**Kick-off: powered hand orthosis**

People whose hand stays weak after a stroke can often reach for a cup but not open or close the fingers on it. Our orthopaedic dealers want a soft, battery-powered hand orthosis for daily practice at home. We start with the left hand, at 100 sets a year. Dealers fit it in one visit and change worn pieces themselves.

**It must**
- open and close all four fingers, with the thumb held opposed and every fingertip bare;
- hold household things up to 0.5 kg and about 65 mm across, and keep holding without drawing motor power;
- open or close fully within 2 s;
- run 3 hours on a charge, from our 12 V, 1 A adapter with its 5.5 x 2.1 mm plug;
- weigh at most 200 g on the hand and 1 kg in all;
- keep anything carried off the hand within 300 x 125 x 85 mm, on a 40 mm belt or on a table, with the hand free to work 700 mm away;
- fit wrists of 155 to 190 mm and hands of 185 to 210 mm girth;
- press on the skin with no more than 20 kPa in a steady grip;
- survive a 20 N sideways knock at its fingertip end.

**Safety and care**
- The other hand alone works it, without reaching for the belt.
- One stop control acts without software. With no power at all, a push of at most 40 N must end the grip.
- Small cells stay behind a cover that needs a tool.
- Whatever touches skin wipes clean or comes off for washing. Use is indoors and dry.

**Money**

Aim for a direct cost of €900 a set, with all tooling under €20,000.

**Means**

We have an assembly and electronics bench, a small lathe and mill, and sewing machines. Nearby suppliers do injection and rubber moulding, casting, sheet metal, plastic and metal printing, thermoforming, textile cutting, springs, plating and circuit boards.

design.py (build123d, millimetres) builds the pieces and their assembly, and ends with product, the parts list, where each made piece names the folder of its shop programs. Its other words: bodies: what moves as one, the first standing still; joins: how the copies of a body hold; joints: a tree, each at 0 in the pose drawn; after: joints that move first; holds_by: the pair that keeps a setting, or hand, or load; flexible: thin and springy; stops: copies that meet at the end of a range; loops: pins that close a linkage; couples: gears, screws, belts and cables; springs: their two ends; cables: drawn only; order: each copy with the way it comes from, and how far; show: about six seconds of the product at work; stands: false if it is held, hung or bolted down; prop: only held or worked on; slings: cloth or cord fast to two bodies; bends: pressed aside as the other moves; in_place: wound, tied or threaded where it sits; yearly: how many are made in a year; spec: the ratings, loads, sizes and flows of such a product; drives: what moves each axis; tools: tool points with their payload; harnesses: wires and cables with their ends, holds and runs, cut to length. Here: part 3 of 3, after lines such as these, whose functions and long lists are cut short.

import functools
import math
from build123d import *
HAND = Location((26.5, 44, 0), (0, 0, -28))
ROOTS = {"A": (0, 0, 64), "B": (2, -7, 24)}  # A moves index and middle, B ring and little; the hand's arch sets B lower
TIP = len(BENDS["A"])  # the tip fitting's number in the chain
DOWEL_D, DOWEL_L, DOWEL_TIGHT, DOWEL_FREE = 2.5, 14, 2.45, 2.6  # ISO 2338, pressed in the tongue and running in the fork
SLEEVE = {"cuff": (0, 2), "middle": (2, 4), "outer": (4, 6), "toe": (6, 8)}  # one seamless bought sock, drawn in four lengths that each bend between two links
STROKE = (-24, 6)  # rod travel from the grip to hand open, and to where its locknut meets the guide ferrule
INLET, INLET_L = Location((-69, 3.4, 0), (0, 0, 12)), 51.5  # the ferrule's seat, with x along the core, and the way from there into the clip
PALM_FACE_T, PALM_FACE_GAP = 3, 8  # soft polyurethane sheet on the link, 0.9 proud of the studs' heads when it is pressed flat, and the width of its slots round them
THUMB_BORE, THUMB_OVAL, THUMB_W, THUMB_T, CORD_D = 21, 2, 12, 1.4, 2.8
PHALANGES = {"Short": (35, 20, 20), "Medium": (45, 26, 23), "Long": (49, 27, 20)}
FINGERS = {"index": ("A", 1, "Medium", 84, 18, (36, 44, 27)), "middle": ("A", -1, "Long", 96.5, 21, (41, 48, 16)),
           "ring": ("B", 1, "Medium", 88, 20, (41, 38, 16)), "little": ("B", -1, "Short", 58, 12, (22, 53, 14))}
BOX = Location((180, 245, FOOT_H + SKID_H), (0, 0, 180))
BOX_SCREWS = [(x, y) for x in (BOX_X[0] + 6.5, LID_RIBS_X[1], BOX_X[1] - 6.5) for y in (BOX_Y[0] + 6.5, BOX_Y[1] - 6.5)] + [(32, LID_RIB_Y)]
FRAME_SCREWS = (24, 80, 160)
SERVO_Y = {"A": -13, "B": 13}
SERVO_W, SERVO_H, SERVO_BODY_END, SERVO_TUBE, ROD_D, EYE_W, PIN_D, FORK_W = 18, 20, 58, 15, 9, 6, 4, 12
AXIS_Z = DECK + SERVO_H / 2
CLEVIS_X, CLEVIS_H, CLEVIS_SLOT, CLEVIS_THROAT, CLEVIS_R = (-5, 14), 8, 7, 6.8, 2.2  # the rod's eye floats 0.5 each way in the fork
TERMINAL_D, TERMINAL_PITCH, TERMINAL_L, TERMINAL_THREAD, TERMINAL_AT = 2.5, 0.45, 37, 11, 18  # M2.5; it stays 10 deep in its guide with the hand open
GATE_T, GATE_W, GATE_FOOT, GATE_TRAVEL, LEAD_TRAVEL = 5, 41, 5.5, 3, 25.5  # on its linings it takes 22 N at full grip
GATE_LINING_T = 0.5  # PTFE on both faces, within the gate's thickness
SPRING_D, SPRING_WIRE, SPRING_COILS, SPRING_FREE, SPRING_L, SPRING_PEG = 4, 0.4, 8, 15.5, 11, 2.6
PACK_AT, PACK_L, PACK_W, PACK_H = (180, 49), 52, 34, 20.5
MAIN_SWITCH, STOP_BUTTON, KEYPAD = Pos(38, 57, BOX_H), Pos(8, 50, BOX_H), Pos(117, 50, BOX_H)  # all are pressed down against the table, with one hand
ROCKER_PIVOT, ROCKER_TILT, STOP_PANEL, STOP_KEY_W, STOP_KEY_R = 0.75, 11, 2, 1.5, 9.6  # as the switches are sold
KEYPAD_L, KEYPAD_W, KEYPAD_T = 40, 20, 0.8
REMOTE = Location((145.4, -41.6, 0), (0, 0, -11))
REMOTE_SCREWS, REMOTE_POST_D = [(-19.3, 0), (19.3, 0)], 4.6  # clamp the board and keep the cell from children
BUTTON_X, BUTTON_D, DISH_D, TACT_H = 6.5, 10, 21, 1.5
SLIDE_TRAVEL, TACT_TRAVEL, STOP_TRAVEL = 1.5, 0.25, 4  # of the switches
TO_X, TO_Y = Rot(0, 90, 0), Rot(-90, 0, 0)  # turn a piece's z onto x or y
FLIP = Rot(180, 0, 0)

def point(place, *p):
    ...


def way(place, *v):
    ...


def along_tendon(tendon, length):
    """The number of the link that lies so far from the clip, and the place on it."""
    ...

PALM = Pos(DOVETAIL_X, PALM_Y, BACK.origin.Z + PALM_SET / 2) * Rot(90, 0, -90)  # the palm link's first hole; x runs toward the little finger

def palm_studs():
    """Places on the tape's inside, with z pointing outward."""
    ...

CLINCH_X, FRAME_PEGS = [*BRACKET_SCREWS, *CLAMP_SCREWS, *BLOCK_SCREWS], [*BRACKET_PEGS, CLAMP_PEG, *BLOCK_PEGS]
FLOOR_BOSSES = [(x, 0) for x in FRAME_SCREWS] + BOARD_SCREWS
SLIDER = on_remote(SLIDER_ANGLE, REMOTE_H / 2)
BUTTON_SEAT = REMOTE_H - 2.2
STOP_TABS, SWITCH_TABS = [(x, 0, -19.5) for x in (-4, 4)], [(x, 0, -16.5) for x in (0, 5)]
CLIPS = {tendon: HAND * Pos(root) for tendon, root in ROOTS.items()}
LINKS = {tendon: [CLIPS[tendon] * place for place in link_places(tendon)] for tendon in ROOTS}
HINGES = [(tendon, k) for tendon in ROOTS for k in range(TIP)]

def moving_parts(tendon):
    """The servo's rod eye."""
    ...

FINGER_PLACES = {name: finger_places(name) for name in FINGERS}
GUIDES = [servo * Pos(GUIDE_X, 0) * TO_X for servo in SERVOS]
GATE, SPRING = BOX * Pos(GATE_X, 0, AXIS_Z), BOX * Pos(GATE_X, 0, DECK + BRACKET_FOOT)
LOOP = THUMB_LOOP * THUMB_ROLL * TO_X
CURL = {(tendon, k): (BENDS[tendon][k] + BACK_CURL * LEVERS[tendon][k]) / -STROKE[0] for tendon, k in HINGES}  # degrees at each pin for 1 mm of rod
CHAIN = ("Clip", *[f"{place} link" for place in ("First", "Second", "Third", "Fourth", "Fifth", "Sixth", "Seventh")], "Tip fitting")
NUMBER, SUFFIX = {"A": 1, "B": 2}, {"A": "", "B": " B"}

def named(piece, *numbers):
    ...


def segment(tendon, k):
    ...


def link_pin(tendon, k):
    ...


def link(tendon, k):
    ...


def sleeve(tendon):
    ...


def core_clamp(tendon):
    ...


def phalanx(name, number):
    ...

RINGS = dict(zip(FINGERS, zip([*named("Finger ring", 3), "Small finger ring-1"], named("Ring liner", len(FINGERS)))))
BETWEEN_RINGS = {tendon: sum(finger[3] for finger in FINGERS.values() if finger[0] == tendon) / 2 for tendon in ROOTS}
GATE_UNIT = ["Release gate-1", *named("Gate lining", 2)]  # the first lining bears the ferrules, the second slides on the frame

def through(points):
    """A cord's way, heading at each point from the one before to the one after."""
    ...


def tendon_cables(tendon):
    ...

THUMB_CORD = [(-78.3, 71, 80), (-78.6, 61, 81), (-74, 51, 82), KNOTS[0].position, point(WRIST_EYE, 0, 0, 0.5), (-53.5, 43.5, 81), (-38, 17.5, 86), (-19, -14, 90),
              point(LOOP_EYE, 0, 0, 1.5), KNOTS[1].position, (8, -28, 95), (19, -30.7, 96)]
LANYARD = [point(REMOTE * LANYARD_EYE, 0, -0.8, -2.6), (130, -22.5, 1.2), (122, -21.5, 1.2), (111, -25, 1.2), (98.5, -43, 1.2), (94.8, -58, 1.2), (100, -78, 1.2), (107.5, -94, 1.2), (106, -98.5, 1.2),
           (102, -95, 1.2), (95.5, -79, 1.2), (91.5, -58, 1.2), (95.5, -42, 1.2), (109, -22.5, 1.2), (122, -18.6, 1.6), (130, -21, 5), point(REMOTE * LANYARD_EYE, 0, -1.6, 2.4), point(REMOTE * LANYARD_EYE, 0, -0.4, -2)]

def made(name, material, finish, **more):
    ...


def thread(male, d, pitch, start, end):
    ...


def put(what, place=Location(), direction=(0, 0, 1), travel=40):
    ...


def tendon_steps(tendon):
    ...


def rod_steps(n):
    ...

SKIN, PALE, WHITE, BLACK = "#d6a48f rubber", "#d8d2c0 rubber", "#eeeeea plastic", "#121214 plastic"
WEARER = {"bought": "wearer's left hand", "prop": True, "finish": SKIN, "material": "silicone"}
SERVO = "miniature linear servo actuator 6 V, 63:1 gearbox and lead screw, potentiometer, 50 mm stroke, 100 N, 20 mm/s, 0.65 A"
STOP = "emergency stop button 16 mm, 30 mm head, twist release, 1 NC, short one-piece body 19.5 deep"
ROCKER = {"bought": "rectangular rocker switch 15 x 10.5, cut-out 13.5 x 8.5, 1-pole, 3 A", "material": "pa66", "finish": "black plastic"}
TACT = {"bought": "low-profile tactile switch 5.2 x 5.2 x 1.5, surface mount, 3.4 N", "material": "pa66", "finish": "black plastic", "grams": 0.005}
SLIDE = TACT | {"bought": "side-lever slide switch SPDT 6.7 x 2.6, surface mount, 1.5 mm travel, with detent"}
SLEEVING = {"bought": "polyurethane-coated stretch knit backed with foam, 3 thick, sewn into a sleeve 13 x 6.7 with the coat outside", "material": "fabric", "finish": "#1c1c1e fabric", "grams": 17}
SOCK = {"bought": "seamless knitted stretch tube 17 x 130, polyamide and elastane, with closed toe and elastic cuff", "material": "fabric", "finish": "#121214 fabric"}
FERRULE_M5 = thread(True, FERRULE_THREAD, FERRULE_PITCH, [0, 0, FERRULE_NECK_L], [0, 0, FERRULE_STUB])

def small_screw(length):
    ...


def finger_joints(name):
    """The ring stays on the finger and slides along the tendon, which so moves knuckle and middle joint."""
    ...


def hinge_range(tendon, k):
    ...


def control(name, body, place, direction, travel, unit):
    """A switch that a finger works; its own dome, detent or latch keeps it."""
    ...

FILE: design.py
def harness(name, socket, unit, by, place, wires, run, pitch):
    """Wires from a socket of the main board to one unit; they leave it along the place's z, in a row along its x."""
    return {"name": name, "after": "Battery pack-1", "runs": [run], "wires": [[net, f"board.{k}", f"unit.{k}", size, amps] for k, (net, size, amps) in enumerate(wires, 1)],
            "ends": {"board": {"board": "Main board-1", "ref": socket, "keyed": "by a marker sleeve"},
                     "unit": {"on": unit, "by": by, "at": place.position, "out": way(place, 0, 0, 1), "row": way(place, 1, 0, 0), "pitch": pitch}}}


def servo_lead(tendon, socket, turn_x, length):
    n, y = NUMBER[tendon], SERVO_Y[tendon]
    z = AXIS_Z + SERVO_TUBE / 2 + 1.2
    wires = [(f"PULSE_{tendon}", "AWG26 white", 0.01), (f"SERVO_{tendon}", "AWG26 red", 0.65), ("GND", "AWG26 black", 0.65)]
    return harness(f"Servo {tendon}", socket, f"Servo case-{n}", "lead", BOX * Pos(SERVO_BODY_END, y, z) * TO_X * Rot(0, 0, 90), wires,
                   {"via": ["board", length, point(BOX, turn_x, 26, z + 2), "unit"], "cover": "bonded"}, pitch=1.1)


def grip(**tendons):
    return ({f"tendon {tendon}": share * STROKE[0] for tendon, share in tendons.items()}
            | {f"{name} end joint": -tendons[tendon] * bends[2] for name, (tendon, *_, bends) in FINGERS.items() if tendon in tendons})


CLICK = [{"move": {"remote button": depth}, "seconds": 0.1} for depth in (TACT_TRAVEL, 0)]

product = {
    "name": "Soft two-tendon hand orthosis",
    "yearly": 100,
    "pieces": {
        **made("Wrist strap", "silicone", PALE), **made("Hand strap", "silicone", PALE), **made("Finger ring", "silicone", PALE), **made("Small finger ring", "silicone", PALE),
        **made("Wrist link", "silicone", "black rubber"), **made("Palm link", "fabric", "black fabric"), **made("Thumb loop", "silicone", "black rubber"), **made("Strain relief", "silicone", "black rubber"),
        **made("Saddle plate", "PA12", "#d8d2c0 plastic"), **made("Saddle pad", "foam", "#d8d2c0 foam"), **made("Palm stud", "stainless steel 303", "stainless steel"),
        **made("Clip", "PA12", WHITE), **made("Transition housing", "PA12", "black plastic"),
        **{name + suffix: made(name + suffix, "PA12", BLACK)[name + suffix] for suffix in SUFFIX.values() for name in CHAIN[1:-1]}, **made("Tip fitting", "PA12", BLACK),
        **made("Core clamp", "brass C360", "brass"),
        **made("Ferrule", "brass C260", "blackened brass", threads=[FERRULE_M5]), **made("Guide ferrule", "brass C260", "brass"),
        **made("Guide block", "PA12", WHITE), **made("Release gate", "PA12", "green plastic"), **made("Release spring", "stainless steel 304", "stainless steel"),
        **made("Terminal", "stainless steel 303", "stainless steel", threads=[thread(True, TERMINAL_D, TERMINAL_PITCH, [0, 0, -TERMINAL_THREAD], [0, 0, -1])]),
        **made("Clevis", "aluminium 6061-T6", "aluminium", threads=[thread(False, TERMINAL_D, TERMINAL_PITCH, [CLEVIS_THROAT, 0, 0], [CLEVIS_X[1], 0, 0])]),
        **made("Clevis pin", "stainless steel 303", "stainless steel"),
        **made("Frame", "aluminium 5052-H32", "aluminium"), **made("Rear bracket", "PA12", WHITE), **made("Servo clamp", "PA12", WHITE),
        **made("Box base", "PA12", WHITE), **made("Box lid", "PA12", WHITE), **made("Battery pad", "foam", "dark grey foam"),
        **made("Main board", "FR4", "green"), **made("Remote board", "FR4", "green"),
        **made("Remote base", "PA12", WHITE), **made("Remote top", "PA12", WHITE), **made("Remote button", "PA12", WHITE), **made("Remote slider", "PA12", WHITE),
        "Servo case": {"bought": SERVO, "finish": "black plastic", "material": "PA6-GF30", "grams": 47},
        "Servo rod": {"bought": SERVO, "finish": "aluminium", "material": "aluminium", "grams": 9},
        "Battery pack": {"bought": "lithium polymer battery pack 2S 103450, 7.4 V 1.8 Ah, with protection board, balancer and thermistor", "finish": "blue plastic", "grams": 74},
        "Main switch": ROCKER | {"grams": 1.4}, "Main switch rocker": ROCKER | {"grams": 0.5},
        "Stop button body": {"bought": STOP, "material": "pa6", "finish": "yellow plastic", "grams": 7, "threads": [thread(True, 16, 1, [0, 0, -9.5], [0, 0, -0.5])]},
        "Stop button head": {"bought": STOP, "material": "pa6", "finish": "red plastic", "grams": 6},
        "Stop button nut": {"bought": STOP, "material": "pa6", "finish": "grey plastic", "grams": 1.5, "threads": [thread(False, 16, 1, [0, 0, -STOP_PANEL - 3.9], [0, 0, -STOP_PANEL])]},
        "Keypad": {"bought": "self-adhesive membrane keypad 40 x 20, two keys with metal domes, 3.5 N, with lead and plug", "material": "PET", "finish": "dark grey plastic", "grams": 1},
        "Tact switch": TACT | {"finish": "steel", "grams": 0.06}, "Tact switch plunger": TACT, "Slide switch": SLIDE | {"finish": "steel", "grams": 0.06}, "Slide switch lever": SLIDE,
        "Light pipe": {"bought": "press-in light pipe 3 x 25.4", "material": "PC", "finish": "clear", "grams": 0.2},
        "Lead sleeve A": SLEEVING, "Lead sleeve B": SLEEVING, **{f"Finger sleeve {length}{suffix}": SOCK for suffix in SUFFIX.values() for length in SLEEVE},
        "Ring liner": {"bought": "thin-wall PTFE tubing 20 x 0.3, etched outside, cut to length and slit", "material": "PTFE", "finish": WHITE, "flexible": True},
        "Palm face": {"bought": f"soft polyurethane rubber sheet {PALM_FACE_T} thick, cut to shape", "material": "rubber", "finish": "black rubber"},
        "Gate lining": {"bought": f"PTFE sheet {GATE_LINING_T} thick, cut to shape", "material": "PTFE", "finish": WHITE},
        "Strap tape": {"bought": "woven polyester tape 12 x 0.4, 600 N, cut to length and slotted with a hot knife", "material": "fabric", "finish": "white fabric", "grams": 0.7},
        "Cord knot": {"bought": "shock cord 2.8 mm, overhand knot", "material": "rubber", "finish": "black rubber", "grams": 0.2},  # tied in the thumb cord, no piece of its own
        "Link pin": {"bought": f"ISO2338 {DOWEL_D}x{DOWEL_L}", "material": "stainless steel", "finish": "stainless steel"}, "Housing screw": small_screw(8), "Remote screw": small_screw(12),
        # Ferrules, set screws and the drive's screws go in with medium threadlocker
        "Ferrule nut": {"bought": "ISO4035 M5"}, "Set screw": {"bought": "ISO4026 M3x4"}, "Washer": {"bought": "ISO7089 M3"},
        "Bracket screw": {"bought": "ISO7045 M3x10"}, "Lid screw": {"bought": "ISO7045 M3x10"}, "Long screw": {"bought": "ISO7045 M3x25"},
        "Frame screw": {"bought": "ISO7045 M3x6"}, "Board screw": {"bought": "ISO7045 M3x6"},
        "Locknut": {"bought": "ISO4035 M2.5"}, "Pin clip": {"bought": "DIN6799 3.2"}, "Guide clip": {"bought": "DIN6799 6"},
        "Insert": {"bought": "INSERT M3x4"}, "Clinch nut": {"bought": "CLINCH M3"}, "Foot": {"bought": "FOOT 10x3"},
        "Forearm and palm": WEARER, "Thumb": WEARER, **{f"{size} {place} phalanx": WEARER for size in PHALANGES for place in ("first", "second", "third")},
        "Fruit": {"bought": "yellow apple", "prop": True, "finish": "#d6b232 plastic", "grams": 140},
    },
    "bodies": {
        "frame": ["Box base-1"], "stop head": ["Stop button head-1"], "rocker": ["Main switch rocker-1"],
        "button": ["Remote button-1", "Tact switch plunger-1"], "slider": ["Remote slider-1", "Slide switch lever-1"],
        "gate": GATE_UNIT, **{f"guide {tendon}": [f"Guide ferrule-{n}", f"Guide clip-{n}"] for tendon, n in NUMBER.items()},
        **{f"rod {tendon}": [f"Servo rod-{n}", f"Clevis-{n}", f"Locknut-{n}", f"Terminal-{n}", f"Clevis pin-{n + 2}", f"Pin clip-{n + 2}"] for tendon, n in NUMBER.items()},
        **{link(tendon, k + 1): [segment(tendon, k + 1), *(core_clamp(tendon) if k + 1 == TIP else [link_pin(tendon, k + 1)]),
                                 *[copy for copy, (first, last) in sleeve(tendon).items() if first and last == k + 1]] for tendon, k in HINGES},
        **{f"{name} {k + 1}": [*(RINGS[name] if k == 1 else []), phalanx(name, k)] for name in FINGERS for k in range(3)},
    },
    "joins": [
        ["Saddle plate-1", "Wrist strap-1", "snap"], ["Wrist link-1", "Wrist strap-1", "snap"], ["Saddle pad-1", "Saddle plate-1", "glue"],
        *[["Hand strap-1", insert, "overmould"] for insert in ("Strap tape-1", *named("Palm stud", 2))], *[["Palm link-1", stud, "snap"] for stud in named("Palm stud", 2)],
        ["Palm face-1", "Palm link-1", "glue"], *[["Release gate-1", lining, "press"] for lining in GATE_UNIT[1:]],
        *[[clip, "Saddle plate-1", "snap"] for clip in named("Clip", 2)],
        *[[link_pin(*hinge), segment(*hinge), "press"] for hinge in HINGES],
        *[[f"Finger sleeve cuff{SUFFIX[tendon]}-1", f"Clip-{n}", "snap"] for tendon, n in NUMBER.items()],
        *[[*pair, "overmould"] for pair in RINGS.values()],
        # The knurled inserts are melted into their seats
        *[[insert, "Box base-1", "press"] for insert in named("Insert", len(FLOOR_BOSSES + BOX_SCREWS))],
        *[[nut, "Frame-1", "press"] for nut in named("Clinch nut", len(CLINCH_X))],
        *[[foot, "Box base-1", "glue"] for foot in named("Foot", 4)],
        ["Battery pad-1", "Box base-1", "glue"], ["Battery pad-2", "Battery pack-1", "glue"], ["Main switch-1", "Box lid-1", "snap"], ["Light pipe-1", "Box lid-1", "glue"], ["Keypad-1", "Box lid-1", "glue"],
        ["Tact switch-1", "Remote board-1", "solder"], ["Slide switch-1", "Remote board-1", "solder"],
        ["Cord knot-2", "Thumb loop-1", "tie"], *[[f"Lead sleeve {tendon}-1", f"Ferrule-{n}", "glue"] for tendon, n in NUMBER.items()],
    ],
    "joints": [
        *[{"name": f"tendon {tendon}", "type": "slide", "on": "frame", "moves": f"rod {tendon}", "at": moving_parts(tendon).position, "axis": way(BOX, 1, 0, 0), "range": STROKE} for tendon in ROOTS],
        *[{"name": f"hinge {tendon}{k + 1}", "type": "hinge", "on": link(tendon, k), "moves": link(tendon, k + 1), "at": LINKS[tendon][k].position, "axis": [0, 0, -1], "range": hinge_range(tendon, k)} for tendon, k in HINGES],
        *[joint for name in FINGERS for joint in finger_joints(name)],
        {"name": "release", "type": "slide", "on": "frame", "moves": "gate", "at": GATE.position, "axis": [0, 0, -1], "range": [0, GATE_TRAVEL]},
        *[{"name": f"lead {tendon}", "type": "slide", "on": "frame", "moves": f"guide {tendon}", "at": GUIDES[n - 1].position, "axis": way(BOX, 1, 0, 0), "range": [0, LEAD_TRAVEL],
           "after": {"release": GATE_TRAVEL}, "holds_by": ["Gate lining-1", f"Guide ferrule-{n}"]} for tendon, n in NUMBER.items()],
        control("main switch", "rocker", BOX * MAIN_SWITCH * Pos(0, 0, ROCKER_PIVOT), (0, 1, 0), 2 * ROCKER_TILT, ["Main switch-1", "Main switch rocker-1"]) | {"type": "hinge"},
        control("stop button", "stop head", BOX * STOP_BUTTON, (0, 0, -1), STOP_TRAVEL, ["Stop button body-1", "Stop button head-1"]),
        control("remote button", "button", REMOTE * Pos(BUTTON_X, 0, BUTTON_SEAT), (0, 0, -1), TACT_TRAVEL, ["Tact switch-1", "Tact switch plunger-1"]),
        control("remote switch", "slider", REMOTE * SLIDER, (1, 0, 0), SLIDE_TRAVEL, ["Slide switch-1", "Slide switch lever-1"]),
    ],
    "loops": [{"between": [f"{name} 1", f"{name} 2"], "at": FINGER_PLACES[name][1].position, "axis": [0, 0, -1]} for name in FINGERS],
    "stops": [*[{"joint": f"hinge {tendon}{k + 1}", "at": end, "between": [segment(tendon, k), segment(tendon, k + 1)]} for tendon, k in HINGES for end in hinge_range(tendon, k)],
              *[{"joint": f"tendon {tendon}", "at": STROKE[1], "between": [f"Locknut-{n}", f"Guide ferrule-{n}"]} for tendon, n in NUMBER.items()],
              *[{"joint": f"lead {tendon}", "at": end, "between": [f"Guide clip-{n}", "Guide block-1"]} for tendon, n in NUMBER.items() for end in (0, LEAD_TRAVEL)],
              {"joint": "release", "at": 0, "between": ["Release gate-1", "Box lid-1"]}, {"joint": "release", "at": GATE_TRAVEL, "between": ["Release gate-1", "Frame-1"]}],
    "springs": [{"copy": "Release spring-1", "from": ["frame", SPRING.position], "to": ["gate", point(SPRING, 0, 0, SPRING_L)]}],
    "couples": [{"follows": f"hinge {tendon}{k + 1}", "drive": f"tendon {tendon}", "ratio": CURL[tendon, k], "cable": True} for tendon, k in HINGES],
    "slings": [*[[copy, link(tendon, first), link(tendon, last)] for tendon in ROOTS for copy, (first, last) in sleeve(tendon).items()],
               *[[f"Lead sleeve {tendon}-1", "frame", f"guide {tendon}"] for tendon in ROOTS]],  # glued on the ferrules at both ends
    "bends": [*[[cloth, copy] for name, pair in RINGS.items() for copy in pair for cloth in list(sleeve(FINGERS[name][0]))[1:]],
              *[[cloth, segment(tendon, k)] for tendon in ROOTS for cloth, (first, last) in sleeve(tendon).items() for k in range(1, TIP, 2) if first - 1 <= k <= last + 1]],
    # 40 N, less 35 % in the lead, gives 0.29 N m at the first pin; the strands take 0.09, and each ring presses with 1.4 N (A) or 1.7 N (B).
    # The core is free for 7.6 mm at most between two links, where it bears 100 N.
    "drives": [{"joint": f"tendon {tendon}", "by": [f"Servo case-{n}", f"Servo rod-{n}"], "rated": 40, "peak": 100, "speed": 20} for tendon, n in NUMBER.items()],
    "tools": [{"on": segment(tendon, along_tendon(tendon, along)[0]), "at": (CLIPS[tendon] * along_tendon(tendon, along)[1]).position, "payload_kg": 0.25} for tendon, along in BETWEEN_RINGS.items()],
    # Rails: VBAT 7.4 V from the protected pack, fused at 2 A; charged at 0.9 A from a 12 V 1 A adapter on J2, with the pack's thermistor on J1.3.
    #        +6V, 3 A step-down, behind the main switch (J3) and the stop button (J4); +3V3, 250 mA regulator, behind the main switch only.
    # Servo A on J5 and servo B on J6, by their three-wire leads: 0.65 A each at stall, with a current sensor each. Each servo holds its own
    # driver and potentiometer, and its lead screw needs no brake. The stop button opens the step-down's supply. The remote is wireless, on a
    # CR2032 cell; the keypad on J7 opens and shuts the hand without it, and the controller opens it before the pack runs flat. No wire goes to the hand.
    # After a stop, a blown fuse or a cut-out, the green button frees both leads and ends the grip, and drawing them out opens the hand.
    # They click home when they are pushed in, with the rods run back.
    "harnesses": [
        harness("Battery", "J1", "Battery pack-1", "lead", BOX * Pos(PACK_AT[0] - PACK_L / 2, PACK_AT[1], 21) * Rot(0, -90, 0) * Rot(0, 0, 90),
                [("PACK", "AWG22 silicone red", 1.3), ("GND", "AWG22 silicone black", 1.3), ("NTC", "AWG26 silicone yellow", 0.01)], ["board", 27, "unit"], pitch=2.5),
        harness("Main switch", "J3", "Main switch-1", "solder", BOX * MAIN_SWITCH * Pos(2.5, 0, SWITCH_TABS[0][2]) * FLIP,
                [("VBAT", "AWG24 silicone red", 1.3), ("VON", "AWG24 silicone orange", 1.3)], ["board", 85, point(BOX, 44, 65, 16), point(BOX, 28, 63, 8), "unit"], pitch=5),
        harness("Stop button", "J4", "Stop button body-1", "solder", BOX * STOP_BUTTON * Pos(0, 0, STOP_TABS[0][2]) * FLIP,
                [("VON", "AWG24 silicone orange", 1.3), ("VRUN", "AWG24 silicone yellow", 1.3)], ["board", 100, point(BOX, 38, 43, 16), point(BOX, 20, 42, 6), "unit"], pitch=2 * STOP_TABS[1][0]),
        harness("Keypad", "J7", "Keypad-1", "lead", BOX * KEYPAD * Pos(0, 0, -KEYPAD_T) * FLIP * Rot(0, 0, 90),
                [("OPEN", "AWG28 green", 0.01), ("SHUT", "AWG28 blue", 0.01), ("GND", "AWG28 black", 0.01)], ["board", 85, point(BOX, 98, 55, 27), point(BOX, 104, 39, 26), "unit"], pitch=1.5),
        servo_lead("A", "J5", 92, 80), servo_lead("B", "J6", 79, 50),
    ],

    "cables": [*tendon_cables("A"), *tendon_cables("B"), {"d": CORD_D, "finish": "black rubber", "through": through(THUMB_CORD)}, {"d": 2.2, "finish": "black rubber", "through": through(LANYARD)}],
    "order": [
        {"put": ["Box base-1"]},
        put(named("Insert", len(FLOOR_BOSSES + BOX_SCREWS))), put(named("Foot", 4), direction=(0, 0, -1), travel=10),
        {"group": "drive", "steps": [
            {"put": ["Frame-1"]}, put(named("Clinch nut", len(CLINCH_X)), direction=(0, 0, -1), travel=10), put("Rear bracket-1"), put("Guide block-1"), put(named("Bracket screw", 4)),
            {"group": "release gate", "steps": [{"put": ["Release gate-1"]}, *[put(lining, BOX, (side, 0, 0), 10) for lining, side in zip(named("Gate lining", 2), (-1, 1))]]},
            put("Release spring-1"), put("@release gate"), *rod_steps(1), *rod_steps(2), put("Servo clamp-1"), put(named("Washer", 2)), put(named("Long screw", 2))]},
        put("@drive"), put(named("Frame screw", len(FRAME_SCREWS))),
        {"put": named("Strain relief", 2), "in_place": "threaded"}, {"put": ["Lead sleeve A-1", "Lead sleeve B-1"], "in_place": "threaded"},
        put("Main board-1"), put(named("Board screw", 4)), put("Battery pad-1"), put("Battery pack-1"), put("Battery pad-2"),
        {"group": "lid", "steps": [{"put": ["Box lid-1"]}, put(["Stop button body-1", "Stop button head-1"], travel=25), put("Stop button nut-1", direction=(0, 0, -1), travel=20),
                                   put(["Main switch-1", "Main switch rocker-1"], travel=20), put("Keypad-1", travel=10), put("Light pipe-1")]},
        put("@lid"), put(named("Lid screw", len(BOX_SCREWS))),
        {"group": "hand piece", "steps": [
            {"put": ["Forearm and palm-1", "Thumb-1", *[phalanx(name, k) for name in FINGERS for k in range(3)]]},
            {"group": "saddle", "steps": [{"put": ["Saddle plate-1"]}, put("Saddle pad-1", HAND, (0, -1, 0), 20)]}, put("@saddle", HAND, (0, 1, 0), 20),
            {"group": "hand strap", "steps": [{"put": ["Strap tape-1"]}, *[put(stud, HAND * place, (0, 0, -1), 8) for stud, place in zip(named("Palm stud", 2), palm_studs())],
                                              {"put": ["Hand strap-1"], "in_place": "poured"}]},
            {"group": "palm link", "steps": [{"put": ["Palm link-1"]}, put("Palm face-1", HAND * PALM, travel=5)]},
            *[{"put": [strap], "in_place": "wound"} for strap in ("Wrist strap-1", "Wrist link-1", "@hand strap", "@palm link")],
            {"group": "tendon A", "steps": tendon_steps("A")}, put("@tendon A", travel=30), {"group": "tendon B", "steps": tendon_steps("B")}, put("@tendon B", direction=(0, 0, -1), travel=30),
            *[{"put": [copy], "in_place": "threaded"} for pair in RINGS.values() for copy in pair[::-1]]]},
        put("@hand piece", CLIPS["A"] * INLET, (1, 0, 0), 20),
        put("Thumb loop-1", LOOP, travel=25), {"put": named("Cord knot", 2), "in_place": "tied"},
        put("Fruit-1", direction=(-0.5, -0.87, 0), travel=80),
        {"group": "remote", "steps": [{"put": ["Remote base-1"]},
                                      {"group": "remote circuit", "steps": [{"put": ["Remote board-1"]}, put(["Tact switch-1", "Tact switch plunger-1"], travel=5), put(["Slide switch-1", "Slide switch lever-1"], travel=5)]},
                                      put("@remote circuit", travel=12), put("Remote slider-1", travel=12),
                                      {"group": "remote top", "steps": [{"put": ["Remote top-1"]}, put("Remote button-1", direction=(0, 0, -1), travel=12)]}, put("@remote top", travel=15),
                                      put(named("Remote screw", len(REMOTE_SCREWS)), direction=(0, 0, -1), travel=15)]},
        put("@remote"),
    ],
    "show": [{"move": {"main switch": 2 * ROCKER_TILT}, "seconds": 0.2}, *CLICK, {"move": grip(A=1, B=1), "seconds": 1.5}, *CLICK, {"move": grip(A=0, B=0), "seconds": 1.5},
             *CLICK, {"move": grip(A=1, B=1), "seconds": 1.3}, *CLICK, {"move": grip(A=0, B=0), "seconds": 1.3},
             {"move": {"tendon A": 1.5}, "seconds": 0.2}],
    "stands": False,
    "spec": {"grams": 720, "volts": 7.4, "run_hours": 3,
             "work": [{"drive": f"tendon {FINGERS[name][0]}", "by": "motor", "out": f"{name} knuckle", "travel": 60, "newtons": 200, "rated": 40} for name in ("index", "ring")]},
}
